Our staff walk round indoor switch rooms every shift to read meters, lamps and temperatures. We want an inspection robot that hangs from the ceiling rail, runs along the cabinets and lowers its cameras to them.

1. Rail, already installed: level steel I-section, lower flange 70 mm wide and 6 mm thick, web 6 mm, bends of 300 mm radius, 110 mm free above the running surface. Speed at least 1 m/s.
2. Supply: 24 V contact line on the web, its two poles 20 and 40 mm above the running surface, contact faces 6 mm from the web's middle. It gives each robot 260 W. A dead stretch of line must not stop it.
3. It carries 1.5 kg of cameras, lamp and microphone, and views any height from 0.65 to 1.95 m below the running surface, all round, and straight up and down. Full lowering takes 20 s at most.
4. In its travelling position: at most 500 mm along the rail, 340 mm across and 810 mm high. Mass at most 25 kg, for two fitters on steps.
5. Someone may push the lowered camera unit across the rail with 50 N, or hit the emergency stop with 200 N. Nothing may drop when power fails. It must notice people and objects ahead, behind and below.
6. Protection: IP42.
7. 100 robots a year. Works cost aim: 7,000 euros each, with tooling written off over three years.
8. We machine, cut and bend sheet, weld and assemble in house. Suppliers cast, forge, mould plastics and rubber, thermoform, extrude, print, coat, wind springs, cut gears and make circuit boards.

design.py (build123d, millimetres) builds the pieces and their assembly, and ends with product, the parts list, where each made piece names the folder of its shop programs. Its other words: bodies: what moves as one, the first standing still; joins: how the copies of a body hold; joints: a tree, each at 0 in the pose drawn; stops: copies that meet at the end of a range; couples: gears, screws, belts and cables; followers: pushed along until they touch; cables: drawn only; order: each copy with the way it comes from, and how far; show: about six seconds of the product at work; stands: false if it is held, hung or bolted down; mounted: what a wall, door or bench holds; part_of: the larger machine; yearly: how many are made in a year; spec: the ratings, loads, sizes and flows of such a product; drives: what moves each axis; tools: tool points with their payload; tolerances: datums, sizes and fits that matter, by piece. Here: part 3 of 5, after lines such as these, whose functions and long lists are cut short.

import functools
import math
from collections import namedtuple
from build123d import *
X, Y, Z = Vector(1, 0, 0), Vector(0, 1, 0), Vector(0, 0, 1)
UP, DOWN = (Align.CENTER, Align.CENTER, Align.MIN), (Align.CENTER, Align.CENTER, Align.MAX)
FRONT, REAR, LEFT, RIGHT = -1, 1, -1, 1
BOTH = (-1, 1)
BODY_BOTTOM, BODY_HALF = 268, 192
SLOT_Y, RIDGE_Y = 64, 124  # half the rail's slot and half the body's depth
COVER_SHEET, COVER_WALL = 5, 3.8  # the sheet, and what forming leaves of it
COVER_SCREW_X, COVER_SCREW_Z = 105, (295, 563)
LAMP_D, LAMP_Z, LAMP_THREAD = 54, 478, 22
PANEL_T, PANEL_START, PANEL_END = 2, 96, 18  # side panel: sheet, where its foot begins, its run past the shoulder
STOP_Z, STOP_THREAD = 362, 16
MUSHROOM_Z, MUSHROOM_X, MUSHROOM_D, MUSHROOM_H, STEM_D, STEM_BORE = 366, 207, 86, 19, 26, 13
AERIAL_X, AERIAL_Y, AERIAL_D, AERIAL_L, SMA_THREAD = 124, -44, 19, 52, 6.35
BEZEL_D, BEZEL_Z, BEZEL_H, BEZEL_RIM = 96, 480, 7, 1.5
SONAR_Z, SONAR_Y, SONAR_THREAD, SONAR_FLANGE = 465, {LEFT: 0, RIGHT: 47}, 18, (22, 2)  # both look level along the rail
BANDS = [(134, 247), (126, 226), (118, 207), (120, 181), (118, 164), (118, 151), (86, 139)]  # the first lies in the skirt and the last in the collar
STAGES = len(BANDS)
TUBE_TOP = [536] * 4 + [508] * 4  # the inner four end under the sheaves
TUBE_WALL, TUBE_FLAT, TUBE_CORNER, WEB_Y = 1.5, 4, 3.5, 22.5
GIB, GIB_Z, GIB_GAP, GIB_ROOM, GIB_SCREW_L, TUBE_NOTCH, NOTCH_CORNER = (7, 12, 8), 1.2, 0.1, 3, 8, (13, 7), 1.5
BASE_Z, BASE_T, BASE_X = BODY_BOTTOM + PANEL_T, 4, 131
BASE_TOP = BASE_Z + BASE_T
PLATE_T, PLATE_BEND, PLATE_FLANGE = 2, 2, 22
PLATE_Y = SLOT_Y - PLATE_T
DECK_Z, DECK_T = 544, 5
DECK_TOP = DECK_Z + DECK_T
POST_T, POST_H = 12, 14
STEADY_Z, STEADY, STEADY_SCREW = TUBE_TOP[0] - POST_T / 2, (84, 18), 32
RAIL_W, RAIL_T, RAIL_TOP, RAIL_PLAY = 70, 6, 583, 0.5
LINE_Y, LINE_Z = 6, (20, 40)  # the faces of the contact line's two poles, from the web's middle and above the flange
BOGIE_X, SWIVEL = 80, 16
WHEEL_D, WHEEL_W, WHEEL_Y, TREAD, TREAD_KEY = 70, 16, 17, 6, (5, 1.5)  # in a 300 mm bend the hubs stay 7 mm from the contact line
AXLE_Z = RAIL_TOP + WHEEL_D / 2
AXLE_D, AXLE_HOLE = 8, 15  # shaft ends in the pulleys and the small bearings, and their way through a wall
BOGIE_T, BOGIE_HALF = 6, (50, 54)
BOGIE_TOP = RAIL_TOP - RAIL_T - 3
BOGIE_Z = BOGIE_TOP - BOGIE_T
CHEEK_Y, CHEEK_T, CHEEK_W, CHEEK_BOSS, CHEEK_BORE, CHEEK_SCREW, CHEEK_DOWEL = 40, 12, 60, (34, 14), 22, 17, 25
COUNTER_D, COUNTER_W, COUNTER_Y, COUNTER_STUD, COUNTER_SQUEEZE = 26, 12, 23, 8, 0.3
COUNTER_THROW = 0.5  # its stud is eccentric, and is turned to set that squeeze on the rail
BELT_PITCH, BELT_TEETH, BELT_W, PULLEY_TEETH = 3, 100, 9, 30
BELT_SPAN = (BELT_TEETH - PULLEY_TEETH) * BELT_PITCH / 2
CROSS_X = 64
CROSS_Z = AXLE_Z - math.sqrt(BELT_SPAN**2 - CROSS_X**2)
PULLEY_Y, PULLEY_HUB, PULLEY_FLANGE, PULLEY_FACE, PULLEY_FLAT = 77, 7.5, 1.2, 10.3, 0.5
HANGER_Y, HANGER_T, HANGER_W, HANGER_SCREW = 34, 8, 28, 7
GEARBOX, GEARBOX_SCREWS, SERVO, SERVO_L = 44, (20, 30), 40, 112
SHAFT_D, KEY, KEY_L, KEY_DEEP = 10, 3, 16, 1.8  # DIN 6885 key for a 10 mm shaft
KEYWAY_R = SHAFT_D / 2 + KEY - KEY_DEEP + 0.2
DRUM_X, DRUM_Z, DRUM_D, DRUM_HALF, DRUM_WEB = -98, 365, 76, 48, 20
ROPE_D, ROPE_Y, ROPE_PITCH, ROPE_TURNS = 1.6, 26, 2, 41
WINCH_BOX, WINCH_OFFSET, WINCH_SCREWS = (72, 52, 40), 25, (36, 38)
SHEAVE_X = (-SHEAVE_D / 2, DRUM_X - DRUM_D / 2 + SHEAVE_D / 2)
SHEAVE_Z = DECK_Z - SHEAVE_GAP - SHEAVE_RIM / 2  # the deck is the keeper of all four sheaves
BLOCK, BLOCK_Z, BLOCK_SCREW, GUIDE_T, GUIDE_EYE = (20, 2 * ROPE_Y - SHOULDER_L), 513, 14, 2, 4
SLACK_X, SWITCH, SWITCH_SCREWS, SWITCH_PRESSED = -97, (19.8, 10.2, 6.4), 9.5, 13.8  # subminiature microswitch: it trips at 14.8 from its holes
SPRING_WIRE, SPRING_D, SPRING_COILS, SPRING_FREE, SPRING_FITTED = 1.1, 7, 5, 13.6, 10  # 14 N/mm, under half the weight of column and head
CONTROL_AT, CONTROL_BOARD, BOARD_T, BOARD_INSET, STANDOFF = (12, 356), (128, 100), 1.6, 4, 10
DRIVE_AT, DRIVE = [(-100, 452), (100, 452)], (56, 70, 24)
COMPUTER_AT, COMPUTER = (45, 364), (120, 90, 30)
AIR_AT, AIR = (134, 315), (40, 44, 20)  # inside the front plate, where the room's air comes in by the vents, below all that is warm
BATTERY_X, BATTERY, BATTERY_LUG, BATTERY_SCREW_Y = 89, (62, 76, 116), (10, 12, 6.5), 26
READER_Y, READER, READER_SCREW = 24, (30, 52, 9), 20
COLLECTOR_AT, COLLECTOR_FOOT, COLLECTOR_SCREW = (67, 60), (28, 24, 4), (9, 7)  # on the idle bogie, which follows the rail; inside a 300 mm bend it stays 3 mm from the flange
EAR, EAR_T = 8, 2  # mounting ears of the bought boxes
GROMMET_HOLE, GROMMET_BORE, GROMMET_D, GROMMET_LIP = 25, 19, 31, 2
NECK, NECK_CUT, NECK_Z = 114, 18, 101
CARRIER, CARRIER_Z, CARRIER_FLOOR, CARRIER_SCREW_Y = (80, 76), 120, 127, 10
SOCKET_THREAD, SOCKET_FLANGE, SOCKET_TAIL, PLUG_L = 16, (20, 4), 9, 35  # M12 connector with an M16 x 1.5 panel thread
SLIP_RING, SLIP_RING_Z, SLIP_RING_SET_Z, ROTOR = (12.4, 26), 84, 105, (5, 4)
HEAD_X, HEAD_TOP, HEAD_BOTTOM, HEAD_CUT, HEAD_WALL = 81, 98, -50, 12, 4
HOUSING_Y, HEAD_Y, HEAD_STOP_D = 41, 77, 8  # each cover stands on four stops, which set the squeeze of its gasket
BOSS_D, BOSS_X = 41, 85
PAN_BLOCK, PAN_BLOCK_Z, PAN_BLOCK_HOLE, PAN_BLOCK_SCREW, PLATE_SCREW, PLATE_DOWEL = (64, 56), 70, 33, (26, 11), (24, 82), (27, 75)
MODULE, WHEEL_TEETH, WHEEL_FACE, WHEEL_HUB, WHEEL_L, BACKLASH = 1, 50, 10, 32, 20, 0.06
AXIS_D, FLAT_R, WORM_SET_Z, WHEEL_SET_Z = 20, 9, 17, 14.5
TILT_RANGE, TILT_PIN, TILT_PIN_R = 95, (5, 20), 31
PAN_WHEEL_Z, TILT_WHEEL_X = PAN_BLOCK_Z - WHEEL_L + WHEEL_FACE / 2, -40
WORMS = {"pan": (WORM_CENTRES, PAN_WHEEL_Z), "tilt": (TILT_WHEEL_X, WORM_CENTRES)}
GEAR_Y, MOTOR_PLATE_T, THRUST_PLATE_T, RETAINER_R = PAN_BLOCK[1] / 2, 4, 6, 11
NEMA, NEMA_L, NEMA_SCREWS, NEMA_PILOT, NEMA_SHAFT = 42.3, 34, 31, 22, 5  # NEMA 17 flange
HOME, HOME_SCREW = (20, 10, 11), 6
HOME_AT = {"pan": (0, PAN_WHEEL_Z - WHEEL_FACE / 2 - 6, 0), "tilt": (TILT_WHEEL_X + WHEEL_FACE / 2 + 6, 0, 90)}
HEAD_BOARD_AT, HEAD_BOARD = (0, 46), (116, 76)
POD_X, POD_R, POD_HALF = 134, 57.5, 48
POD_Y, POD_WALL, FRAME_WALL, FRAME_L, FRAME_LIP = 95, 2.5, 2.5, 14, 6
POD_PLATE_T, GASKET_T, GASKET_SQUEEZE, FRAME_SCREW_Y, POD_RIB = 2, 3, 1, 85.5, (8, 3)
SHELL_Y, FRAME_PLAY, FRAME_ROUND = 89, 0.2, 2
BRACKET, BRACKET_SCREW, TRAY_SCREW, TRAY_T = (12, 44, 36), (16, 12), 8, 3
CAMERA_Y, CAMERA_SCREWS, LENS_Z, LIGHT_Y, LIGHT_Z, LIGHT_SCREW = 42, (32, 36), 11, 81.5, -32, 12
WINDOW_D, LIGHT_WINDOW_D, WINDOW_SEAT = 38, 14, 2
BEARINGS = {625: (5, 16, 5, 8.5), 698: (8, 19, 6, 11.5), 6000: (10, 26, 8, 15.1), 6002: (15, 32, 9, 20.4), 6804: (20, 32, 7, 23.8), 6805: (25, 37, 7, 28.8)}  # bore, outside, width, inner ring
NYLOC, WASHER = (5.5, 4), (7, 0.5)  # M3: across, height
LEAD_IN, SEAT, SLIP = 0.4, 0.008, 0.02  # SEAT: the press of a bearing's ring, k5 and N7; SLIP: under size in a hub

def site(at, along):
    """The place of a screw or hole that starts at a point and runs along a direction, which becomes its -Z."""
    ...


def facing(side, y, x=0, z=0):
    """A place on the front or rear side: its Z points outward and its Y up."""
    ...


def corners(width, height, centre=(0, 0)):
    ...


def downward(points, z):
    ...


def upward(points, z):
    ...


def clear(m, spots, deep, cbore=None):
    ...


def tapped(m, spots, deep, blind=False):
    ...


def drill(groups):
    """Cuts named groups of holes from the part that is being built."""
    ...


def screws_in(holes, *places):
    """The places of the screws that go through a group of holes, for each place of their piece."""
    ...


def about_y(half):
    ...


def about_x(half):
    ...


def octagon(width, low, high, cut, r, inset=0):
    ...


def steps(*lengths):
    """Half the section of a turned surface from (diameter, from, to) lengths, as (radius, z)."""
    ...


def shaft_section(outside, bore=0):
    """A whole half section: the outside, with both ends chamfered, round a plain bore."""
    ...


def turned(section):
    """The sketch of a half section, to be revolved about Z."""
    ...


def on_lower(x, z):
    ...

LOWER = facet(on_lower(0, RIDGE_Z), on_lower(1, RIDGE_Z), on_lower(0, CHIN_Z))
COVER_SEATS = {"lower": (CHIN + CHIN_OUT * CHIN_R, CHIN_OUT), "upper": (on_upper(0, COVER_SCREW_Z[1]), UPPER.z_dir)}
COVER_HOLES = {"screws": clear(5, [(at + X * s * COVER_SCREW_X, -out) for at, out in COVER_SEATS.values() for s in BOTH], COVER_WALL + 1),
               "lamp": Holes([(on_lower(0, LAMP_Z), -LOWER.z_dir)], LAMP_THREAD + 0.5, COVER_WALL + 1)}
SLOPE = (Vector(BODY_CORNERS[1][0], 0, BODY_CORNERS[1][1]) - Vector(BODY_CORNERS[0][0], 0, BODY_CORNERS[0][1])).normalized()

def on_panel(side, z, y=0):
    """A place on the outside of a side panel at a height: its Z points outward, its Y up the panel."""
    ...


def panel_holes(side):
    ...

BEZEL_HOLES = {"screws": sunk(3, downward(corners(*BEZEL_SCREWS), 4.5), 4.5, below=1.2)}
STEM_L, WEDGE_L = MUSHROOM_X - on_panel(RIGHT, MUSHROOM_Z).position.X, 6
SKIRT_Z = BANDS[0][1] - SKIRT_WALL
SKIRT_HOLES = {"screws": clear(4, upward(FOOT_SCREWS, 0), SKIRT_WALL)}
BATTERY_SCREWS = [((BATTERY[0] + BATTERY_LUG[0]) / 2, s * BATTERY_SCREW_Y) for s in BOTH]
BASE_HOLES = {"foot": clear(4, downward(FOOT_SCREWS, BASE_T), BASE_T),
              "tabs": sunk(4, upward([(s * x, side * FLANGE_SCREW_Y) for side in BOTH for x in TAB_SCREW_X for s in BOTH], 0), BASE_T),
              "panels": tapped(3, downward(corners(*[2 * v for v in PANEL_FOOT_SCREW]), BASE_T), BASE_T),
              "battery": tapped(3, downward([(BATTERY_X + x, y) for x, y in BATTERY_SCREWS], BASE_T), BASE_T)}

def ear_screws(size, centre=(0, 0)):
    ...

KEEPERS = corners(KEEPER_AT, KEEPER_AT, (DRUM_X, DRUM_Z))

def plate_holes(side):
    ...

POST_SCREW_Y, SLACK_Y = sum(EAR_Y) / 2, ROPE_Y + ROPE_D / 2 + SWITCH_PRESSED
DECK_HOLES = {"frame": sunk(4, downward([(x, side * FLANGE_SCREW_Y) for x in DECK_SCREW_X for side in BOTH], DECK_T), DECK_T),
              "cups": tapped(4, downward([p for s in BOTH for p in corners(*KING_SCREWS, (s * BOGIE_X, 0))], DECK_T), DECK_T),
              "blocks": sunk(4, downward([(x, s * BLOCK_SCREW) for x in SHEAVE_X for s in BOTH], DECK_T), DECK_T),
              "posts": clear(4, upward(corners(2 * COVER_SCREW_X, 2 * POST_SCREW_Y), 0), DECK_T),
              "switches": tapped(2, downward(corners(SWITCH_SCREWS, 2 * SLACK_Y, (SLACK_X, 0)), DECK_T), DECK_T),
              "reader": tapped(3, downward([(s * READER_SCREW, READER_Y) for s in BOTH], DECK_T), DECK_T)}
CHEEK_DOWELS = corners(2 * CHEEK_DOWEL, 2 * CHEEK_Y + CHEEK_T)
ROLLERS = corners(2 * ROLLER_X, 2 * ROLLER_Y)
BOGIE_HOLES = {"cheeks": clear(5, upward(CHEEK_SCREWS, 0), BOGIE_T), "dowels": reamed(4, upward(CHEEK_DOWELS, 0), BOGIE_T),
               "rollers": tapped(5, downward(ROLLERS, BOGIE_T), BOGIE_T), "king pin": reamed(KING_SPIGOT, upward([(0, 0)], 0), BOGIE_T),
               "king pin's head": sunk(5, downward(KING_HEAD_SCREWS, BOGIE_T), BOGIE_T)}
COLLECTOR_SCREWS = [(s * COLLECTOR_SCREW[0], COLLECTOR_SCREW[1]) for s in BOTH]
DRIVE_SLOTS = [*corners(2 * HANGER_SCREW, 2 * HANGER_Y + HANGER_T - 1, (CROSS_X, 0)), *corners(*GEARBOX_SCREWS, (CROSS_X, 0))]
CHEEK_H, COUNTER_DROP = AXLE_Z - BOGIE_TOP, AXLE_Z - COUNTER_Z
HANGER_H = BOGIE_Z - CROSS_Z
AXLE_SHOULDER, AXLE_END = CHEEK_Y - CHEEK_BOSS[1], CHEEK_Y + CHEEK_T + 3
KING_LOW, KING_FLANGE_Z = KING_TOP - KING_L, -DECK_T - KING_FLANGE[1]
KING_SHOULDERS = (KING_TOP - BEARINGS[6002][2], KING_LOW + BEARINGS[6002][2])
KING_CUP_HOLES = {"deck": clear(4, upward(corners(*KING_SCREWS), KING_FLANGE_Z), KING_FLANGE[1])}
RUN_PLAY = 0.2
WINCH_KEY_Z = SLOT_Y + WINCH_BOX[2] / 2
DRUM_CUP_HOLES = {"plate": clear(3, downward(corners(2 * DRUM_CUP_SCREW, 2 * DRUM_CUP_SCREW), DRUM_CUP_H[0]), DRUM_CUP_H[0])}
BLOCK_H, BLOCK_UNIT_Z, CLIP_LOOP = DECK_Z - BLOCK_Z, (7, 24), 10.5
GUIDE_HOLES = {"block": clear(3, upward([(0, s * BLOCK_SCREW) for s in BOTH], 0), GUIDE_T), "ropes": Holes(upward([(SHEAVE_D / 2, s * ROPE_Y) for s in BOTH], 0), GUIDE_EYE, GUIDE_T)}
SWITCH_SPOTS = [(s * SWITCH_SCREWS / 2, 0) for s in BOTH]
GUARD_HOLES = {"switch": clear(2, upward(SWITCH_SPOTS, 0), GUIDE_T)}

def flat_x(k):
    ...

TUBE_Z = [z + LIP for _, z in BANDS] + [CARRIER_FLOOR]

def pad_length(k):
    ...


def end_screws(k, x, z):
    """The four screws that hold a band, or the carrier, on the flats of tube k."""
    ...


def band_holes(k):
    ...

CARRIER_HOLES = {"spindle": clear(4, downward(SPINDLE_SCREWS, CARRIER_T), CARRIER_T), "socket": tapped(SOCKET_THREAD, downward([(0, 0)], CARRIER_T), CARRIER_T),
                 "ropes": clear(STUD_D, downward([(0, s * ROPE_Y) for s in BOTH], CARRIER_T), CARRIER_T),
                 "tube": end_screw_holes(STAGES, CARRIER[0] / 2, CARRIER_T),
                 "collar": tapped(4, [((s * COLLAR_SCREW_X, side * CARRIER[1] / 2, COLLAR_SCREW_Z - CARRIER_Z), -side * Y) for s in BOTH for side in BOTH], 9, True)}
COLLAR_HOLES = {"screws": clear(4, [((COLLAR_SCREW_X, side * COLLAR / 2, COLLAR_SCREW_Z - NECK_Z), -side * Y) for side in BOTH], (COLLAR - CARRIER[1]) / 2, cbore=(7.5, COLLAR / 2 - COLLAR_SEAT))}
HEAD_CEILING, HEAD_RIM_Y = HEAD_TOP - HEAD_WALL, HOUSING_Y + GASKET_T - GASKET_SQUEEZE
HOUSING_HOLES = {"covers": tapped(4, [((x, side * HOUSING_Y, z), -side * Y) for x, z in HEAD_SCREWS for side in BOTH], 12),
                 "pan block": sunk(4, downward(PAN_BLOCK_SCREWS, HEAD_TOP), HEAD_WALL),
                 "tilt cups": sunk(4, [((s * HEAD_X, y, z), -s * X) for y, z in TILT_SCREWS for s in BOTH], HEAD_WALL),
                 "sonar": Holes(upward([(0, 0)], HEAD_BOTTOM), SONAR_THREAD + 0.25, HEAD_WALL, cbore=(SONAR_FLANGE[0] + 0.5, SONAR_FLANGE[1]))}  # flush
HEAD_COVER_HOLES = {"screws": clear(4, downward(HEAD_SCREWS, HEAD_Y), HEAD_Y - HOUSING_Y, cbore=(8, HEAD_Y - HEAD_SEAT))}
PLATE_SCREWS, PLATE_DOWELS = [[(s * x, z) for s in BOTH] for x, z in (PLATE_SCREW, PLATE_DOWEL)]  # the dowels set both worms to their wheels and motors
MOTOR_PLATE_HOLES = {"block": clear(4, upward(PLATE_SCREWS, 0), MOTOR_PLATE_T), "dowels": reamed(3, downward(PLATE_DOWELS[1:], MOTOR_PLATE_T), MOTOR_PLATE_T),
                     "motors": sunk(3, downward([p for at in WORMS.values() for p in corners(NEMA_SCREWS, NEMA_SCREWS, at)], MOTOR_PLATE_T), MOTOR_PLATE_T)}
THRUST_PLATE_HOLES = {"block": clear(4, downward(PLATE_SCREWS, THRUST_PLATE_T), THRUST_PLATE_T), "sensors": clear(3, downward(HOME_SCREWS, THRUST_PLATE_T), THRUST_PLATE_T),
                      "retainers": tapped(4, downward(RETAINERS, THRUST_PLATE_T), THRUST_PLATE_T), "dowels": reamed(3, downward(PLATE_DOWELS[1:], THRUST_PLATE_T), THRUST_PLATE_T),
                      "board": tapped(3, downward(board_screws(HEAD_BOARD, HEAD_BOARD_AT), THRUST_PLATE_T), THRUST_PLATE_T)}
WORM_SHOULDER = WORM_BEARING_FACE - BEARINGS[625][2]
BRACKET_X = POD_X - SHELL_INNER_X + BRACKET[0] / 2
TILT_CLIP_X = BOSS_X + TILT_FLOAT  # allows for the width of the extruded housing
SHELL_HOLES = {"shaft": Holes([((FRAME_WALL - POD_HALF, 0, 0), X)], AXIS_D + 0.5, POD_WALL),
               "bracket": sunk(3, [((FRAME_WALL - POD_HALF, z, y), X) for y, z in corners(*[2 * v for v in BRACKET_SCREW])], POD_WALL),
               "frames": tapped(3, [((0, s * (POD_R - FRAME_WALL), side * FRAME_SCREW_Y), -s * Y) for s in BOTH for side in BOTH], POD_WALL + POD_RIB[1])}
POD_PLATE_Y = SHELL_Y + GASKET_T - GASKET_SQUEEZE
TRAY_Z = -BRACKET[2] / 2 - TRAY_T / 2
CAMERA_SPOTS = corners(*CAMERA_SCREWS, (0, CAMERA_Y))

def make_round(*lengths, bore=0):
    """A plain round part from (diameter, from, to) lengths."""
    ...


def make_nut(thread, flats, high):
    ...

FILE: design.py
def make_counter_stud():
    """A key in its threaded end turns it, and holds it while the nut is tightened."""
    low, high, end = COUNTER_Y - RUN_PLAY, COUNTER_Y + COUNTER_W + RUN_PLAY, CHEEK_Y + CHEEK_T + 5
    with BuildPart() as stud:
        add(make_round((COUNTER_STUD, CHEEK_Y, end)))
        with Locations((COUNTER_THROW, 0, 0)):
            add(make_round((14, COUNTER_Y - 1, low), (12, low, high), (14, high, CHEEK_Y)))
        with BuildSketch(Plane.XY.offset(end)):
            RegularPolygon(2, 6, major_radius=False)
        extrude(amount=-4, mode=Mode.SUBTRACT)
    return stud.part


def make_counter_roller():
    with BuildPart() as roller:
        add(make_round((COUNTER_D, COUNTER_Y, COUNTER_Y + COUNTER_W), bore=12.1))
        fillet(roller.edges().filter_by(GeomType.CIRCLE).group_by(SortBy.RADIUS)[-1], 1)
    return roller.part


HEAD_CABLE_D, CLIP_W, CLIP_LEGS = 6, 10, 2.6
CLIP_R = HEAD_CABLE_D / 2 + 1.2


def make_cable_clip():
    with BuildPart() as clip:
        with BuildSketch(Plane.XZ):
            with Locations((CLIP_LOOP, CLIP_R)):
                Circle(CLIP_R)
            with Locations((CLIP_LOOP, 0)):
                Rectangle(CLIP_LOOP + CLIP_W / 2, CLIP_LEGS, align=(Align.MAX, Align.MIN))
            with Locations((CLIP_LOOP, CLIP_R)):
                Circle(HEAD_CABLE_D / 2, mode=Mode.SUBTRACT)
        extrude(amount=CLIP_W / 2, both=True)
        Cylinder(2.2, 3 * CLIP_LEGS, mode=Mode.SUBTRACT)
    return clip.part


@functools.cache
def make_grommet():
    with BuildPart() as grommet:
        with Locations((0, 0, GROMMET_LIP / 2), (0, 0, -PLATE_T - GROMMET_LIP / 2)):
            Cylinder(GROMMET_D / 2, GROMMET_LIP)
        fillet(grommet.edges(), 0.4 * GROMMET_LIP)
        Cylinder(GROMMET_HOLE / 2, PLATE_T, align=DOWN)
        Cylinder(GROMMET_BORE / 2, 2 * (PLATE_T + GROMMET_LIP), mode=Mode.SUBTRACT)
        fillet(grommet.edges().filter_by(GeomType.CIRCLE).filter_by(lambda e: abs(e.radius - GROMMET_BORE / 2) < 0.01), 0.2 * GROMMET_LIP)
    return grommet.part


PULLEY_R, PULLEY_HUB_R = PULLEY_TEETH * BELT_PITCH / 2 / math.pi, 10
PULLEY_L = PULLEY_HUB + PULLEY_FACE + 2 * PULLEY_FLANGE
PULLEY_SCREWS = [(PULLEY_HUB_R * way + Z * PULLEY_HUB / 2, -way) for way in (X, Y)]
BELT_LAND, BELT_BACK, BELT_TOOTH = 0.381, 0.8, [(0.354, 1.148), (0.653, 0.944), (0.877, 0.553), (1.1, 0)]  # HTD 3M


def make_pulley():
    with BuildPart() as pulley:
        add(make_round((2 * PULLEY_HUB_R, 0, PULLEY_HUB), (32, PULLEY_HUB, PULLEY_HUB + PULLEY_FLANGE), (2 * (PULLEY_R - BELT_LAND), PULLEY_HUB + PULLEY_FLANGE, PULLEY_L - PULLEY_FLANGE), (32, PULLEY_L - PULLEY_FLANGE, PULLEY_L), bore=AXLE_D))
        with BuildSketch(Plane.XY.offset(PULLEY_HUB + PULLEY_FLANGE)):
            with PolarLocations(PULLEY_R - BELT_LAND, PULLEY_TEETH):
                RectangleRounded(2.56, 2, 0.9)
        extrude(amount=PULLEY_FACE, mode=Mode.SUBTRACT)
        drill({"set screws": tapped(4, PULLEY_SCREWS, 7)})
    return pulley.part


def make_belt():
    def on_loop(s, out):
        half_loop = BELT_SPAN + math.pi * PULLEY_R
        back, s = divmod(s, half_loop)
        turn = max(s - BELT_SPAN, 0) / PULLEY_R
        x, y = min(s, BELT_SPAN) + (PULLEY_R + out) * math.sin(turn), (PULLEY_R + out) * math.cos(turn)
        return (BELT_SPAN - x, -y) if back else (x, y)

    tooth = [(-u, deep) for u, deep in reversed(BELT_TOOTH)] + BELT_TOOTH
    with BuildPart() as belt:
        with BuildSketch():
            with Locations((BELT_SPAN / 2, 0)):
                SlotCenterToCenter(BELT_SPAN, 2 * (PULLEY_R + BELT_BACK))
            Polygon(*[on_loop((k + 0.5) * BELT_PITCH + u, -BELT_LAND - deep) for k in range(BELT_TEETH) for u, deep in tooth][::-1], align=None, mode=Mode.SUBTRACT)
        extrude(amount=BELT_W / 2, both=True)
    return belt.part


# ---------------------------------------------------------------- bought drives

def make_servo():
    """A 100 W servo motor with its brake and encoder, from its flange along Z."""
    with BuildPart() as servo:
        with BuildSketch():
            add(octagon(SERVO, -SERVO / 2, SERVO / 2, 5, 0))
        extrude(amount=SERVO_L - 22)
        Box(SERVO, SERVO, 6, align=UP)
        Cylinder(SERVO / 2 - 1, SERVO_L, align=UP)
        fillet(servo.edges().group_by(Axis.Z)[-1], 3)
    return servo.part


GEARBOX_HUB = 18
TRAVEL_MOTOR_HOLES = tapped(4, [((x, HANGER_H, z), -Y) for x, z in corners(*GEARBOX_SCREWS)], 8)
WINCH_MOTOR_HOLES = clear(4, downward(corners(*WINCH_SCREWS), WINCH_BOX[2]), WINCH_BOX[2], cbore=(8, 5))


def make_travel_motor():
    with BuildPart() as motor:
        extrude(about_y([(GEARBOX / 2, -GEARBOX / 2, 0), (GEARBOX / 2, HANGER_H, 3)]), GEARBOX / 2, both=True)
        with Locations(Location((0, -GEARBOX / 2, 0), (90, 0, 0))):
            add(make_servo())
        Cylinder(GEARBOX_HUB / 2 + 0.1, GEARBOX, mode=Mode.SUBTRACT)
        drill({"base": TRAVEL_MOTOR_HOLES})
    return motor.part


def make_winch_motor():
    width, high, deep = WINCH_BOX
    with BuildPart() as motor:
        far = -WINCH_OFFSET - SERVO / 2
        extrude(about_x([(far + width, high / 2, 8), (far, high / 2, 0)]), deep)
        with Locations(Location((-WINCH_OFFSET, high / 2, deep / 2), (-90, 0, 0))):
            add(make_servo())
        Cylinder(GEARBOX_HUB / 2 + 0.1, deep, align=UP, mode=Mode.SUBTRACT)
        drill({"plate": WINCH_MOTOR_HOLES})
    return motor.part


def make_gearbox_hub(length):
    with BuildPart() as hub:
        add(make_round((GEARBOX_HUB, -length / 2, length / 2), bore=SHAFT_D))
        Box(KEYWAY_R, KEY, length, align=(Align.MIN, Align.CENTER, Align.CENTER), mode=Mode.SUBTRACT)
    return hub.part


STEPPER_HOLES = tapped(3, downward(corners(NEMA_SCREWS, NEMA_SCREWS), 0), 4.5)


def make_stepper():
    with BuildPart() as motor:
        extrude(octagon(NEMA, -NEMA / 2, NEMA / 2, 4.5, 0), -NEMA_L)
        Cylinder((NEMA_PILOT - SLIP) / 2, 2, align=UP)
        with Locations((0, 0, 2)):
            Hole(NEMA_SHAFT / 2 + 0.1, 9)
        drill({"plate": STEPPER_HOLES})
    return motor.part


def make_stepper_shaft():
    with BuildPart() as shaft:
        revolve(turned(shaft_section(steps((NEMA_SHAFT, -6.8, 24)))), Axis.Z)
        with Locations((0, -NEMA_SHAFT / 2, 24)):
            Box(NEMA_SHAFT, 1, 15, align=DOWN, mode=Mode.SUBTRACT)
    return shaft.part


# ---------------------------------------------------------------- bought fittings and electrics

def make_lamp():
    with BuildPart() as lamp:
        Sphere(LAMP_D / 2, arc_size1=0, align=UP)
        Cylinder(LAMP_THREAD / 2, 14, align=DOWN)
    return lamp.part


STOP_TRAVEL, STOP_HEAD, STOP_COLLAR, STOP_RISE, STOP_DEEP = 4, (30, 14), (25, 4.5), 23, 32


def make_stop_body():
    with BuildPart() as body:
        add(make_round((STOP_THREAD, -12, 0), (STOP_COLLAR[0], 0, STOP_COLLAR[1])))
        with Locations((0, 0, STOP_COLLAR[1])):
            Hole(6.1, 10)
    return body.part


def make_stop_head():
    with BuildPart() as head:
        add(make_round((12, 0.2, STOP_RISE - STOP_HEAD[1]), (STOP_HEAD[0], STOP_RISE - STOP_HEAD[1], STOP_RISE)))
        rims = head.edges().filter_by(GeomType.CIRCLE).group_by(SortBy.RADIUS)[-1].sort_by(Axis.Z)
        fillet(rims[-1], 7)
        fillet(head.edges().filter_by(GeomType.CIRCLE).group_by(SortBy.RADIUS)[-1].sort_by(Axis.Z)[0], 1.5)
    return head.part


def make_stop_contacts():
    with BuildPart() as contacts:
        with Locations((0, 0, -12)):
            Box(20, 22, STOP_DEEP - 12, align=DOWN)
        with Locations(*[(x, y, -STOP_DEEP) for x, y in corners(10, 12)]):
            Box(2.8, 0.5, 4, align=DOWN)
    return contacts.part


MUSHROOM_STUD = STEM_L + 15


def make_mushroom_antenna():
    with BuildPart() as antenna:
        with BuildSketch(Plane.XZ):
            with BuildLine():
                Polyline((0, MUSHROOM_H), (0, -MUSHROOM_STUD), (6, -MUSHROOM_STUD), (6, 0), (MUSHROOM_D / 2 - 1, 0), (MUSHROOM_D / 2, 1), (MUSHROOM_D / 2, 3))
                Spline((MUSHROOM_D / 2, 3), (26, 14.5), (0, MUSHROOM_H), tangents=[(-0.6, 0.8), (-1, 0)])
            make_face()
        revolve(axis=Axis.Z)
    return antenna.part


SMA_NUT_H, SMA_L, AERIAL_TIP, AERIAL_COLLAR, AERIAL_FLUTES = 2.5, 9, 13, (14, 3, 7), 8


def make_aerial_socket():
    with BuildPart() as socket:
        add(make_round((4, -PANEL_T - 9, -PANEL_T), (SMA_THREAD, -PANEL_T, SMA_L)))
        with Locations((0, 0, -PANEL_T - 2)):
            add(make_nut(3, 8, 2))
    return socket.part


def make_aerial():
    with BuildPart() as aerial:
        add(make_round((AERIAL_D - 1, AERIAL_COLLAR[2], 11), (AERIAL_D, 11, AERIAL_L - AERIAL_TIP)))
        with Locations((0, 0, AERIAL_L - AERIAL_TIP)):
            Cone(AERIAL_D / 2, AERIAL_D / 2 - 2.5, AERIAL_TIP, align=UP)
        fillet(aerial.edges().group_by(Axis.Z)[-1], 4)
        with BuildSketch(Plane.XY.offset(AERIAL_L / 2 + 4)):
            with PolarLocations(AERIAL_D / 2, AERIAL_FLUTES):
                Circle(1.6)
        extrude(amount=AERIAL_L, mode=Mode.SUBTRACT)
        Cylinder(SMA_THREAD / 2 + 0.1, SMA_L, align=UP, mode=Mode.SUBTRACT)
    return aerial.part

SONAR_L, SPEAKER_H = 18, 17


def make_sonar():
    with BuildPart() as sonar:
        add(make_round((SONAR_THREAD, -SONAR_L, 0), (SONAR_FLANGE[0], 0, SONAR_FLANGE[1])))
        with Locations((0, 0, SONAR_FLANGE[1])):
            Hole(7, 0.5)
    return sonar.part


def make_speaker():
    with BuildPart() as speaker:
        revolve(turned([(0, -SPEAKER_H), (14.5, -SPEAKER_H), (14.5, -9), (22.5, -9), (28.5, -2), (28.5, 0), (25, 0), (9, -6), (0, -4)]), Axis.Z)
    return speaker.part


def eared_box(size, holes, fins=0):
    """A bought unit in a case with two mounting ears, on z = 0."""
    with BuildPart() as unit:
        Box(*size, align=UP)
        fillet(unit.edges().filter_by(Axis.Z), 2)
        Box(size[0] + 2 * EAR, size[1] - EAR, EAR_T, align=UP)
        if fins:
            with Locations((0, 0, size[2])):
                with GridLocations(8, 0, fins, 1):
                    Box(4, size[1], 6, mode=Mode.SUBTRACT)
        drill({"ears": holes})
    return unit.part


DRIVE_HOLES, COMPUTER_HOLES = [clear(3, downward(ear_screws(size), EAR_T), EAR_T) for size in (DRIVE, COMPUTER)]
AIR_HOLES = clear(3, downward([(s * (AIR[0] + EAR) / 2, 0) for s in BOTH], EAR_T), EAR_T)
BATTERY_HOLES = clear(3, downward(BATTERY_SCREWS, BATTERY_LUG[2]), BATTERY_LUG[2])
READER_HOLES = clear(3, downward([(0, s * READER_SCREW) for s in BOTH], READER[2]), READER[2], cbore=(6, 3.5))
COLLECTOR_HOLES = clear(3, downward(COLLECTOR_SCREWS, COLLECTOR_FOOT[2]), COLLECTOR_FOOT[2])
LIFT_HOME_HOLES = clear(3, downward([(0, z) for z in BLOCK_UNIT_Z], 10), 10)
HOME_HOLES = tapped(3, downward([(s * HOME_SCREW, 0) for s in BOTH], 0), 5)
CAMERA_HOLES = tapped(3, upward(CAMERA_SPOTS, 0), 6)
LIGHT_HOLES = clear(3, upward([(s * LIGHT_SCREW, 0) for s in BOTH], -3), 3)


def make_battery():
    with BuildPart() as battery:
        Box(*BATTERY, align=UP)
        fillet(battery.edges().filter_by(Axis.Z), 5)
        with Locations(*BATTERY_SCREWS):  # lugs and main switch face the right side panel
            Box(*BATTERY_LUG, align=UP)
        with Locations((BATTERY[0] / 2, 0, 30)):
            Box(5, 13, 19)
        drill({"base": BATTERY_HOLES})
    return battery.part


def make_reader():
    with BuildPart() as reader:
        Box(*READER, align=UP)
        fillet(reader.edges().filter_by(Axis.Z), 4)
        drill({"deck": READER_HOLES})
    return reader.part


def make_collector():
    shoe_y, above = LINE_Y - COLLECTOR_AT[1], RAIL_TOP - BOGIE_TOP
    with BuildPart() as collector:
        Box(*COLLECTOR_FOOT, align=UP)
        Box(24, COLLECTOR_FOOT[1] / 2, above + LINE_Z[1] + 8, align=(Align.CENTER, Align.MAX, Align.MIN))
        with Locations(*[(0, shoe_y, above + z) for z in LINE_Z]):  # two sprung arms with their shoes, at the rail's web
            Box(40, 9, 5, align=(Align.CENTER, Align.MIN, Align.CENTER))
            with Locations((0, 5, 0)):
                Box(12, -shoe_y - 10, 8, align=(Align.CENTER, Align.MIN, Align.CENTER))
        drill({"bogie": COLLECTOR_HOLES})
    return collector.part


SWITCH_HINGE, SWITCH_LEVER, SWITCH_ROLLER, SWITCH_SWING, SWITCH_FOOT = (-8.6, 7.6, SWITCH[2] / 2), (16, 0.3, 3.6), (4.8, 3.4), (1.4, 12.5), 2.9  # the swing: pressed by the rope, and free


def make_switch_case():
    with BuildPart() as case:
        with Locations((0, -SWITCH_FOOT, 0)):
            Box(*SWITCH, align=(Align.CENTER, Align.MIN, Align.MIN))
        with Locations(*[(x, -SWITCH_FOOT, SWITCH[2] / 2) for x in (-8, 0.8, 8)]):
            Box(0.5, 6.4, 3.2, align=(Align.CENTER, Align.MAX, Align.CENTER))
        with Locations(SWITCH_HINGE):
            Cylinder(0.65, SWITCH_LEVER[2] + 0.2, mode=Mode.SUBTRACT)
        with Locations(*SWITCH_SPOTS):
            Cylinder(2.35 / 2, SWITCH[2], align=UP, mode=Mode.SUBTRACT)
    return case.part


def make_switch_lever():
    (length, _, width), (roller, rise) = SWITCH_LEVER, SWITCH_ROLLER
    with BuildPart() as lever:
        with Locations(Location(SWITCH_HINGE, SWITCH_SWING[0])):
            Cylinder(0.6, width)
            Box(*SWITCH_LEVER, align=(Align.MIN, Align.CENTER, Align.CENTER))
            with Locations((length, 0, 0)):
                Box(2, rise, width, align=(Align.CENTER, Align.MIN, Align.CENTER))
            with Locations((length, rise, 0)):
                Cylinder(roller / 2, width)
    return lever.part


def make_head_socket():
    with BuildPart() as socket:
        add(make_round((SOCKET_THREAD, -SOCKET_TAIL, 0), (SOCKET_FLANGE[0], 0, SOCKET_FLANGE[1])))
        with Locations((0, 0, SOCKET_FLANGE[1])):
            Hole(6, 9)
    return socket.part


def make_head_plug():
    return make_round((12, -8, 0.5), (15, 0.5, 12), (14, 12, PLUG_L - 10), (9, PLUG_L - 10, PLUG_L))


def slip_ring_rotor(play=0):
    """The neck from which the leads come, and the stack of rings."""
    return make_round((ROTOR[0] + 2 * play, -ROTOR[1], 3 - play), (ROTOR[0] + 2 + 2 * play, 3 - play, SLIP_RING[1] - 3 + play))


def make_slip_ring():
    with BuildPart() as stator:
        Cylinder(SLIP_RING[0] / 2, SLIP_RING[1], align=UP)
        add(slip_ring_rotor(0.05), mode=Mode.SUBTRACT)
    return stator.part


LIFT_HOME_H = 31


def make_lift_home_sensor():
    with BuildPart() as sensor:
        with Locations((0, TUBE_TOP[-1] + 2 - BLOCK_Z, 0)):
            Box(12, LIFT_HOME_H, 10, align=(Align.CENTER, Align.MIN, Align.MIN))
        drill({"block": LIFT_HOME_HOLES})
    return sensor.part


def make_home_sensor():
    with BuildPart() as sensor:
        Box(*HOME, align=DOWN)
        drill({"plate": HOME_HOLES})
    return sensor.part


LENS_Y = POD_PLATE_Y - 3
ZOOM_CAMERA, THERMAL_CAMERA = (50, 72, 56), (44, 56, 50)


def camera(size, lens):
    axis_z = LENS_Z - TRAY_Z - TRAY_T / 2
    with BuildPart() as unit:
        with Locations((0, CAMERA_Y, 0)):
            Box(*size, align=UP)
        chamfer(unit.edges().filter_by(Axis.Y).group_by(Axis.Z)[-1], 4)
        with Locations(site((0, LENS_Y, axis_z), -Y)):
            Cylinder(lens / 2, LENS_Y - CAMERA_Y, align=DOWN)
            Cylinder(lens / 2 - 3, 2, align=DOWN, mode=Mode.SUBTRACT)
        drill({"tray": CAMERA_HOLES})
    return unit.part


def make_window(opening):
    return make_round((opening + 2 * WINDOW_SEAT, 0, 2))


def make_fill_light():
    with BuildPart() as light:
        Box(2 * LIGHT_SCREW + 7, 12, 3, align=DOWN)
        Box(16, 12, 19, align=DOWN)
        with Locations(site((0, LENS_Y - LIGHT_Y, LIGHT_Z - TRAY_Z + TRAY_T / 2), -Y)):
            Cylinder(LIGHT_WINDOW_D / 2, 8, align=DOWN)
        drill({"tray": LIGHT_HOLES})
    return light.part


# ---------------------------------------------------------------- where each copy sits, and on which body

def on(body, *places):
    return [(body, place) for place in places]


def each_on(bodies, places):
    return list(zip(bodies, places))


SIDE_NAME = {FRONT: "front", REAR: "rear"}
BOGIES = {"idle bogie": Pos(-BOGIE_X, 0, BOGIE_Z), "drive bogie": Pos(BOGIE_X, 0, BOGIE_Z)}
KINGS = {name: Pos(at.position.X, 0, DECK_TOP) for name, at in BOGIES.items()}
AXLES = {f"{SIDE_NAME[side]} {name.split()[0]} wheel": (name, facing(side, 0, at.position.X, AXLE_Z)) for name, at in BOGIES.items() for side in BOTH}
ROLLER_AT = {f"guide roller {4 * i + k + 1}": (name, at * Pos(x, y, BOGIE_T)) for i, (name, at) in enumerate(BOGIES.items()) for k, (x, y) in enumerate(ROLLERS)}
COUNTER_STUDS = [(bogie, at * Pos(0, -COUNTER_DROP, 0)) for bogie, at in AXLES.values()]
COUNTER_AT = {wheel.replace("wheel", "counter roller"): (bogie, at * Pos(COUNTER_THROW, -COUNTER_DROP, 0)) for wheel, (bogie, at) in AXLES.items()}
SWITCH_AT = {f"{SIDE_NAME[side]} slack switch": Location(Plane((SLACK_X, side * SLACK_Y, DECK_Z - SWITCH[2]), x_dir=-side * X, z_dir=Z)) for side in BOTH}
GUARDS = [at * Pos(0, 0, -GUIDE_T) for at in SWITCH_AT.values()]
SHEAVE_AT = {f"sheave {2 * i + k + 1}": facing(side, BLOCK[1] / 2, x, SHEAVE_Z) for i, x in enumerate(SHEAVE_X) for k, side in enumerate(BOTH)}
CROSS = facing(REAR, 0, BOGIE_X + CROSS_X, CROSS_Z)
ALONG_BELT = lambda at: Location(Plane(at.position, x_dir=BELT_WAY, z_dir=Plane(at).z_dir))  # turns a shaft's flat under the set screw
HANGERS = [facing(side, HANGER_Y, BOGIE_X + CROSS_X, CROSS_Z) for side in BOTH]
BELT_WAY = Vector(CROSS_X, 0, CROSS_Z - AXLE_Z)
PULLEY_AT = [(body, Location(Plane((x, side * PULLEY_Y, z), x_dir=BELT_WAY, z_dir=-side * Y))) for side in BOTH
             for body, x, z in ((f"{SIDE_NAME[side]} drive wheel", BOGIE_X, AXLE_Z), ("cross shaft", BOGIE_X + CROSS_X, CROSS_Z))]
KEY_AT = Location(Plane((SHAFT_D / 2 - KEY_DEEP, 0, 0), x_dir=Z, z_dir=X))
DRUM = facing(REAR, 0, DRUM_X, DRUM_Z)
WINCH = DRUM * Pos(0, 0, SLOT_Y)
DRUM_CUP_AT = facing(FRONT, SLOT_Y, DRUM_X, DRUM_Z)
PLATE_AT = {side: facing(side, PLATE_Y) for side in BOTH}
COVERS = [facing(side, 0) for side in BOTH]
LAMPS = [at * Location(Plane(on_lower(0, LAMP_Z), x_dir=X, z_dir=LOWER.z_dir)) for at in COVERS]
BASE, DECK = Pos(0, 0, BASE_Z), Pos(0, 0, DECK_Z)
BLOCKS = [Pos(x, 0, BLOCK_Z) for x in SHEAVE_X]
HALVES = [Location(), Rot(0, 0, 180)]
ROPE_GUIDES = [at * Pos(0, 0, -GUIDE_T) * half for at, half in zip(BLOCKS, HALVES)]
POSTS = {which: [Location(Plane((s * COVER_SCREW_X - side * POST_T / 2, side * SLOT_Y, z), x_dir=side * Y, z_dir=side * X)) for side in BOTH for s in BOTH] for which, z in zip(COVER_SEATS, COVER_SCREW_Z)}
CONTROL = facing(FRONT, SLOT_Y + STANDOFF, *CONTROL_AT)
DRIVES = [facing(FRONT, SLOT_Y, *at) for at in DRIVE_AT]
BATTERY_PLACE = Pos(BATTERY_X, 0, BASE_TOP)
COMPUTER_PLACE, AIR_PLACE = facing(REAR, SLOT_Y, *COMPUTER_AT), facing(REAR, -PLATE_Y, *AIR_AT) * Rot(0, 0, 90)
READER_PLACE, COLLECTOR_PLACE = Location((0, READER_Y, DECK_TOP), 90), BOGIES["idle bogie"] * Pos(*COLLECTOR_AT, BOGIE_T)
LIFT_HOME = Location(Plane((SHEAVE_X[0] - BLOCK[0] / 2, 0, BLOCK_Z), x_dir=-Y, z_dir=-X))
CLIP = Location(Plane((SHEAVE_X[0] + BLOCK[0] / 2, CLIP_LOOP, BLOCK_Z + BLOCK_UNIT_Z[0]), x_dir=-Y, z_dir=X))
STOP, BEZEL_PLACE = on_panel(LEFT, STOP_Z), on_panel(RIGHT, BEZEL_Z)
SONARS = [("frame", on_panel(side, SONAR_Z, SONAR_Y[side]), PANEL_T) for side in BOTH] + [("head", site((0, 0, HEAD_BOTTOM + SONAR_FLANGE[1]), Z), HEAD_WALL - SONAR_FLANGE[1])]
AERIALS = [site((s * AERIAL_X, AERIAL_Y, BODY_BOTTOM), Z) for s in BOTH]
STEM = Location(Plane(on_panel(RIGHT, MUSHROOM_Z).position, x_dir=Z, z_dir=X))
WEDGE = STEM * Pos(0, 0, -PANEL_T / SLOPE.Z) * Rot(0, 180, 0)
SKIRT = Pos(0, 0, SKIRT_Z)
STAGE = ["frame", *[f"stage {k}" for k in range(1, STAGES)], "carrier"]
ORDINAL = ["Fixed", "First", "Second", "Third", "Fourth", "Fifth", "Sixth", "Seventh"]
BAND = ["Column foot", *[f"{word} band" for word in ORDINAL[1:STAGES]]]
BAND_AT = [Pos(0, 0, z) for _, z in BANDS]
GIBS = [(STAGE[k], at * half * Pos(flat_x(k + 1), 0, GIB_Z)) for k, at in enumerate(BAND_AT) for half in HALVES]
CARRIER_AT, SOCKET_AT = Pos(0, 0, CARRIER_Z), Pos(0, 0, CARRIER_FLOOR)
SPRINGS = [Pos(0, side * ROPE_Y, CARRIER_Z - SPRING_FITTED) for side in BOTH]
STUDS = [at * Pos(0, 0, -WASHER[1] - NYLOC[1] - 1) for at in SPRINGS]
COLLARS = [Pos(0, 0, NECK_Z) * half for half in HALVES]
TILT_SIDES = [Location(Plane((0, 0, 0), x_dir=Z, z_dir=s * X)) for s in BOTH]
MOTOR_PLATE, THRUST_PLATE = facing(FRONT, -GEAR_Y - MOTOR_PLATE_T), facing(FRONT, GEAR_Y)
WORM_BODIES = [f"{axis} worm" for axis in WORMS]
WORM_AT = [Location(Plane((x, 0, z), x_dir=toward_wheel, z_dir=Y)) for (x, z), toward_wheel in zip(WORMS.values(), (-X, -Z))]
WORM_BEARINGS = [at * Pos(0, 0, -WORM_SHOULDER) * Rot(0, 180, 0) for at in WORM_AT]
STEPPERS = [at * Pos(0, 0, GEAR_Y + MOTOR_PLATE_T) * Rot(0, 180, 0) for at in WORM_AT]
WHEEL_AT = [("carrier", Pos(0, 0, PAN_BLOCK_Z - WHEEL_L)), ("pods", TILT_SIDES[0] * Pos(0, 0, -TILT_WHEEL_X - WHEEL_FACE / 2))]
PAN_BEARINGS = [Pos(0, 0, HEAD_CEILING - BEARINGS[6805][2]), Pos(0, 0, PAN_BLOCK_Z + BEARINGS[6805][2]) * Rot(180, 0, 0)]
TILT_BEARINGS = [at * Pos(0, 0, BOSS_X - BEARINGS[6804][2]) for at in TILT_SIDES]
KING_BEARINGS = [(name, at * seat) for name, at in KINGS.items() for seat in (Pos(0, 0, KING_SHOULDERS[0]), Pos(0, 0, KING_SHOULDERS[1]) * Rot(180, 0, 0))]
AXLE_SHOULDERS = (AXLE_SHOULDER + BEARINGS[6000][2], CHEEK_Y + CHEEK_T - BEARINGS[6000][2])
AXLE_BEARINGS = [(wheel, bogie, at * seat) for wheel, (bogie, at) in AXLES.items() for seat in (Pos(0, 0, AXLE_SHOULDERS[0]) * Rot(180, 0, 0), Pos(0, 0, AXLE_SHOULDERS[1]))]
CROSS_BEARINGS = [at * Pos(0, 0, 6) * Rot(180, 0, 0) for at in HANGERS]
HOMES = [THRUST_PLATE * Location((x, z, 0), turn) for x, z, turn in HOME_AT.values()]
HEAD_BOARD_PLACE = THRUST_PLATE * Pos(*HEAD_BOARD_AT, THRUST_PLATE_T + STANDOFF)
SHELLS = [facing(-s, 0, s * POD_X) for s in BOTH]
BRACKETS = [Pos(s * BRACKET_X, 0, 0) * half for s, half in zip(BOTH, reversed(HALVES))]
POD_ENDS = [facing(side, 0, s * POD_X) for s in BOTH for side in BOTH]
POD_FACES = [at * Pos(0, 0, POD_PLATE_Y) for at in POD_ENDS[1::2]]
CAMERAS = [Pos(s * POD_X, 0, TRAY_Z + TRAY_T / 2) for s in BOTH]
LIGHT = Pos(POD_X, LIGHT_Y, TRAY_Z - TRAY_T / 2)
CLIP_PLAY = 0.05
BEHIND = Rot(180, 0, 0)

PLACES = {
    "Base plate": on("frame", BASE),
    "Front plate": on("frame", PLATE_AT[FRONT]),
    "Rear plate": on("frame", PLATE_AT[REAR]),
    "Plate screw": on("frame", *screws_in(BASE_HOLES["tabs"], BASE)),
    "Clinch nut": on("frame", *screws_in(plate_holes(FRONT)["flanges"], *PLATE_AT.values())),
    "Panel nut": on("frame", *screws_in(plate_holes(FRONT)["panels"], *PLATE_AT.values())),
    **{f"{SIDE_NAME[side].title()} {name}": on("frame", *screws_in(plate_holes(side)[holes], PLATE_AT[side])) for side in BOTH for name, holes in (("unit nut", "units"), ("grommet", "grommets"))},
    "Deck": on("frame", DECK),
    "Deck screw": on("frame", *screws_in(DECK_HOLES["frame"], DECK)),
    "Lower post": on("frame", *POSTS["lower"]),
    "Lower post screw": on("frame", *screws_in(plate_holes(FRONT)["posts"], *PLATE_AT.values())),
    "Upper post": on("frame", *POSTS["upper"]),
    "Upper post screw": on("frame", *screws_in(DECK_HOLES["posts"], DECK)),
    "Column steady": on("frame", *[Pos(0, 0, STEADY_Z - POST_T / 2) * half for half in reversed(HALVES)]),
    "Steady screw": on("frame", *screws_in(plate_holes(FRONT)["steady"], *PLATE_AT.values())),
    "Body cover": on("frame", *COVERS),
    "Cover screw": on("frame", *screws_in(COVER_HOLES["screws"], *COVERS)),
    "Status lamp": on("frame", *LAMPS),
    "Status lamp nut": on("frame", *[at * Pos(0, 0, -COVER_WALL) * BEHIND for at in LAMPS]),
    "Left panel": on("frame", Location()),
    "Right panel": on("frame", Location()),
    "Panel screw": on("frame", *[at for side in BOTH for at in screws_in(panel_holes(side)["screws"])]),
    "Stop button body": on("frame", STOP),
    "Stop button head": on("stop button", STOP),
    "Stop button nut": on("frame", STOP * Pos(0, 0, -PANEL_T) * BEHIND),
    "Stop button contacts": on("frame", STOP),
    "Speaker bezel": on("frame", BEZEL_PLACE),
    "Bezel screw": on("frame", *screws_in(BEZEL_HOLES["screws"], BEZEL_PLACE)),
    "Bezel nut": on("frame", *screws_in(panel_holes(RIGHT)["bezel"])),
    "Loudspeaker": on("frame", BEZEL_PLACE * Pos(0, 0, -PANEL_T)),
    "Mushroom stem": on("frame", STEM),
    "Mushroom wedge": on("frame", WEDGE),
    "Mushroom antenna": on("frame", STEM * Pos(0, 0, STEM_L)),
    "Mushroom nut": on("frame", WEDGE * Pos(0, 0, WEDGE_L)),
    "Aerial socket": on("frame", *AERIALS),
    "Aerial nut": on("frame", *AERIALS),
    "Stub aerial": on("frame", *AERIALS),
    "Aerial collar": on("frame", *AERIALS),
    "Obstacle sensor": [(body, at) for body, at, _ in SONARS],
    "Obstacle sensor nut": [(body, at * Pos(0, 0, -wall) * BEHIND) for body, at, wall in SONARS],
    "Skirt": on("frame", SKIRT),
    "Skirt screw": on("frame", *screws_in(SKIRT_HOLES["screws"], SKIRT)),

    "King pin cup": on("frame", *KINGS.values()),
    "King cup screw": on("frame", *screws_in(KING_CUP_HOLES["deck"], *KINGS.values())),
    "King bearing outer": on("frame", *[at for _, at in KING_BEARINGS]),
    "King bearing inner": KING_BEARINGS,
    "King pin": list(KINGS.items()),
    "King pin screw": [(name, screw) for name, at in BOGIES.items() for screw in screws_in(BOGIE_HOLES["king pin's head"], at)],
    "King spacer": [(name, at * Pos(0, 0, KING_SHOULDERS[1])) for name, at in KINGS.items()],
    "King pin nut": [(name, at * Pos(0, 0, KING_LOW) * BEHIND) for name, at in KINGS.items()],
    "Idle bogie base": on("idle bogie", BOGIES["idle bogie"]),
    "Drive bogie base": on("drive bogie", BOGIES["drive bogie"]),
    "Cheek": [(bogie, at * Pos(0, 0, CHEEK_Y)) for bogie, at in AXLES.values()],
    "Cheek dowel": [(name, at * Pos(x, y, 0.5)) for name, at in BOGIES.items() for x, y in CHEEK_DOWELS],
    "Cheek screw": [(name, screw) for name, at in BOGIES.items() for screw in screws_in(BOGIE_HOLES["cheeks"], at)],
    "Axle bearing outer": [(bogie, at) for _, bogie, at in AXLE_BEARINGS],
    "Axle bearing inner": [(wheel, at) for wheel, _, at in AXLE_BEARINGS],
    "Axle spacer": [(wheel, at * Pos(0, 0, AXLE_SHOULDERS[0])) for wheel, (_, at) in AXLES.items()],
    "Idle axle": [(wheel, at) for wheel, (bogie, at) in AXLES.items() if bogie == "idle bogie"],
    "Drive axle": [(wheel, ALONG_BELT(at)) for wheel, (bogie, at) in AXLES.items() if bogie == "drive bogie"],
    "Axle circlip": [(wheel, at * Pos(0, 0, CHEEK_Y + CHEEK_T + CLIP_PLAY)) for wheel, (_, at) in AXLES.items()],
    "Wheel hub": [(wheel, at * Pos(0, 0, WHEEL_Y)) for wheel, (_, at) in AXLES.items()],
    "Tyre": [(wheel, at * Pos(0, 0, WHEEL_Y)) for wheel, (_, at) in AXLES.items()],
    "Guide roller": [(roller, at) for roller, (_, at) in ROLLER_AT.items()],
    "Roller screw": list(ROLLER_AT.values()),
    "Counter roller": [(roller, at) for roller, (_, at) in COUNTER_AT.items()],
    "Counter roller stud": COUNTER_STUDS,
    "Counter roller nut": [(bogie, at * Pos(0, 0, CHEEK_Y + CHEEK_T)) for bogie, at in COUNTER_STUDS],
    "Travel motor": on("drive bogie", CROSS),
    "Travel motor hub": on("cross shaft", ALONG_BELT(CROSS)),
    "Cross shaft": on("cross shaft", ALONG_BELT(CROSS)),
    "Shaft key": on("cross shaft", ALONG_BELT(CROSS) * KEY_AT) + on("drum", DRUM * KEY_AT, DRUM * Pos(0, 0, WINCH_KEY_Z) * KEY_AT),
    "Shaft hanger": on("drive bogie", *HANGERS),
    "Cross bearing outer": on("drive bogie", *CROSS_BEARINGS),
    "Cross bearing inner": on("cross shaft", *CROSS_BEARINGS),
    "Tension screw": on("drive bogie", *[BOGIES["drive bogie"] * Pos(x, y, BOGIE_T) for x, y in DRIVE_SLOTS]),
    "Pulley": PULLEY_AT,
    "Pulley set screw": [(body, at * site(*spot) * Pos(0, 0, 5 + AXLE_D / 2 - flat - PULLEY_HUB_R)) for body, at in PULLEY_AT for spot, flat in zip(PULLEY_SCREWS, (PULLEY_FLAT, 0))],
    "Belt": on("drive bogie", *[at * Pos(0, 0, PULLEY_L - PULLEY_FLANGE - PULLEY_FACE / 2) for _, at in PULLEY_AT[::2]]),

    "Winch motor": on("frame", WINCH),
    "Winch motor hub": on("drum", DRUM * Pos(0, 0, WINCH_KEY_Z)),
    "Winch screw": on("frame", *screws_in(WINCH_MOTOR_HOLES, WINCH)),
    "Winch nut": on("frame", *screws_in(plate_holes(REAR)["winch"], PLATE_AT[REAR])),
    "Drum": on("drum", DRUM),
    "Drum shaft": on("drum", DRUM),
    "Drum circlip": on("drum", DRUM * Pos(0, 0, DRUM_WEB / 2 + CLIP_PLAY)),
    "Drum bearing outer": on("frame", DRUM_CUP_AT),
    "Drum bearing inner": on("drum", DRUM_CUP_AT),
    "Drum bearing circlip": on("drum", DRUM_CUP_AT * Pos(0, 0, BEARINGS[698][2] + CLIP_PLAY)),
    "Drum bearing cup": on("frame", DRUM_CUP_AT),
    "Drum cup screw": on("frame", *screws_in(DRUM_CUP_HOLES["plate"], DRUM_CUP_AT)),
    "Rope keeper": on("frame", *[facing(REAR, 0, *at) for at in KEEPERS]),
    "Keeper screw": on("frame", *screws_in(plate_holes(FRONT)["keepers"], PLATE_AT[FRONT])),
    "Sheave block": on("frame", *BLOCKS),
    "Sheave block screw": on("frame", *screws_in(DECK_HOLES["blocks"], DECK)),
    "Rope guide": on("frame", *ROPE_GUIDES),
    "Guide screw": on("frame", *screws_in(GUIDE_HOLES["block"], *ROPE_GUIDES)),
    "Sheave": list(SHEAVE_AT.items()),
    "Sheave screw": on("frame", *SHEAVE_AT.values()),
    "Slack switch": on("frame", *SWITCH_AT.values()),
    "Slack switch lever": list(SWITCH_AT.items()),
    "Switch guard": on("frame", *GUARDS),
    "Switch screw": on("frame", *screws_in(GUARD_HOLES["switch"], *GUARDS)),

    **{f"{word} tube": on(STAGE[k], Pos(0, 0, TUBE_Z[k])) for k, word in enumerate(ORDINAL)},
    **{f"{word} {name}": on(STAGE[k], *[Location((0, 0, TUBE_TOP[k] - pad_length(k)), side * 90) for side in BOTH]) for name in ("pad", "shim") for k, word in enumerate(ORDINAL) if k},
    **{name: on(STAGE[k], BAND_AT[k]) for k, name in enumerate(BAND)},
    "Band screw": [(STAGE[k], at) for k in range(STAGES) for at in screws_in(band_holes(k)["tube"], BAND_AT[k])],
    "Band nut": [(STAGE[k], site(at, -along)) for k in range(STAGES + 1) for at, along in end_screws(k, flat_x(k) - TUBE_WALL, TUBE_Z[k])],
    "Gib": GIBS,
    "Gib screw": [(body, at * site((GIB[0] + GIB_SCREW_L, 0, GIB[2] / 2), -X)) for body, at in GIBS],
    "Foot screw": on("frame", *screws_in(BASE_HOLES["foot"], BASE)),
    "Carrier": on("carrier", CARRIER_AT),
    "Carrier screw": on("carrier", *screws_in(CARRIER_HOLES["tube"], CARRIER_AT)),
    "Rope terminal": on("carrier", *STUDS),
    "Rope spring": on("carrier", *SPRINGS),
    "Rope washer": on("carrier", *[at * BEHIND for at in SPRINGS]),
    "Rope nut": on("carrier", *[at * Pos(0, 0, -WASHER[1]) * BEHIND for at in SPRINGS]),
    "Head socket": on("carrier", SOCKET_AT),
    "Head plug": on("carrier", SOCKET_AT * Pos(0, 0, SOCKET_FLANGE[1])),
    "Collar half": on("carrier", *COLLARS),
    "Collar screw": on("carrier", *screws_in(COLLAR_HOLES["screws"], *COLLARS)),
    "Pan spindle": on("carrier", Location()),
    "Spindle screw": on("carrier", *screws_in(CARRIER_HOLES["spindle"], CARRIER_AT)),
    "Spindle nut": on("carrier", WHEEL_AT[0][1] * BEHIND),
    "Slip ring": on("carrier", Pos(0, 0, SLIP_RING_Z)),
    "Slip ring rotor": on("head", Pos(0, 0, SLIP_RING_Z)),
    "Slip ring screw": on("carrier", site((SLIP_RING[0] / 2 + 8, 0, SLIP_RING_SET_Z), -X)),

    "Head housing": on("head", Location()),
    "Head gasket": on("head", *[at * Pos(0, 0, HOUSING_Y - GASKET_SQUEEZE / 2) for at in COVERS]),
    "Head cover": on("head", *COVERS),
    "Head cover screw": on("head", *screws_in(HEAD_COVER_HOLES["screws"], *COVERS)),
    "Pan block": on("head", Pos(0, 0, PAN_BLOCK_Z)),
    "Pan block screw": on("head", *screws_in(HOUSING_HOLES["pan block"])),
    "Pan bearing outer": on("head", *PAN_BEARINGS),
    "Pan bearing inner": on("carrier", *PAN_BEARINGS),
    "Pan spacer": on("carrier", Pos(0, 0, PAN_BLOCK_Z + BEARINGS[6805][2])),
    "Plate dowel": on("head", *[facing(side, GEAR_Y - 6, x, z) for side in BOTH for x, z in PLATE_DOWELS]),
    "Worm wheel": WHEEL_AT,
    "Wheel set screw": [(body, at * site((0, -FLAT_R - 6, WHEEL_SET_Z), Y)) for body, at in WHEEL_AT],
    "Tilt stop pin": on("pods", WHEEL_AT[1][1] * site((TILT_PIN[1] - TILT_PIN_R, 0, WHEEL_SET_Z), X)),
    "Worm": each_on(WORM_BODIES, WORM_AT),
    "Worm set screw": each_on(WORM_BODIES, [at * site((0, -NEMA_SHAFT / 2 - 3.5, WORM_SET_Z), Y) for at in WORM_AT]),
    "Worm bearing outer": on("head", *WORM_BEARINGS),
    "Worm bearing inner": each_on(WORM_BODIES, WORM_BEARINGS),

    "Worm circlip": each_on(WORM_BODIES, [at * Pos(0, 0, BEARINGS[625][2] + CLIP_PLAY) * Rot(0, 0, 90) for at in WORM_BEARINGS]),
    "Retainer screw": on("head", *screws_in(THRUST_PLATE_HOLES["retainers"], THRUST_PLATE)),
    "Thrust plate": on("head", THRUST_PLATE),
    "Thrust plate screw": on("head", *screws_in(THRUST_PLATE_HOLES["block"], THRUST_PLATE)),
    "Motor plate": on("head", MOTOR_PLATE),
    "Motor plate screw": on("head", *screws_in(MOTOR_PLATE_HOLES["block"], MOTOR_PLATE)),
    "Stepper motor": on("head", *STEPPERS),
    "Stepper shaft": each_on(WORM_BODIES, STEPPERS),
    "Stepper screw": on("head", *screws_in(MOTOR_PLATE_HOLES["motors"], MOTOR_PLATE)),
    "Home sensor": on("head", *HOMES),
    "Home sensor screw": on("head", *screws_in(THRUST_PLATE_HOLES["sensors"], THRUST_PLATE)),
    "Tilt cup": on("head", *TILT_SIDES),
    "Tilt cup screw": on("head", *screws_in(HOUSING_HOLES["tilt cups"])),
    "Tilt bearing outer": on("head", *TILT_BEARINGS),
    "Tilt bearing inner": on("pods", *TILT_BEARINGS),
    "Tilt shaft": on("pods", TILT_SIDES[1]),
    "Tilt circlip": on("pods", *[at * Pos(0, 0, TILT_CLIP_X + CLIP_PLAY) for at in TILT_SIDES]),

    "Pod shell": on("pods", *SHELLS),
    "Pod bracket": on("pods", *BRACKETS),
    "Bracket screw": on("pods", *screws_in(SHELL_HOLES["bracket"], *SHELLS)),
    "Bracket set screw": on("pods", *[site((s * BRACKET_X, side * (FLAT_R + 12), 0), -side * Y) for s in BOTH for side in BOTH]),
    "Camera tray": on("pods", Pos(-POD_X, 0, TRAY_Z) * Rot(0, 180, 0), Pos(POD_X, 0, TRAY_Z)),
    "Tray screw": on("pods", *[site((s * x, y, TRAY_Z - TRAY_T / 2), Z) for s in BOTH for x, y in [(BRACKET_X, TRAY_SCREW), (BRACKET_X, -TRAY_SCREW), *corners(*CAMERA_SCREWS, (POD_X, CAMERA_Y))]]),
    "Thermal camera": on("pods", CAMERAS[0]),
    "Zoom camera": on("pods", CAMERAS[1]),
    "Fill light": on("pods", LIGHT),
    "Light screw": on("pods", *screws_in(LIGHT_HOLES, LIGHT)),
    "Pod gasket": on("pods", *[at * Pos(0, 0, SHELL_Y - GASKET_SQUEEZE / 2) for at in POD_ENDS]),
    "Pod back": on("pods", *[at * Pos(0, 0, POD_PLATE_Y) for at in POD_ENDS[::2]]),
    "Thermal face": on("pods", POD_FACES[0]),
    "Camera face": on("pods", POD_FACES[1]),
    "Germanium window": on("pods", POD_FACES[0] * Pos(0, LENS_Z, 0) * BEHIND),
    "Camera window": on("pods", POD_FACES[1] * Pos(0, LENS_Z, 0) * BEHIND),
    "Light window": on("pods", POD_FACES[1] * Pos(0, LIGHT_Z, 0) * BEHIND),
    "Microphone": on("pods", POD_FACES[0] * Pos(0, LIGHT_Z, 0) * BEHIND),
    "Pod frame": on("pods", *[at * Pos(0, 0, POD_Y) for at in POD_ENDS]),
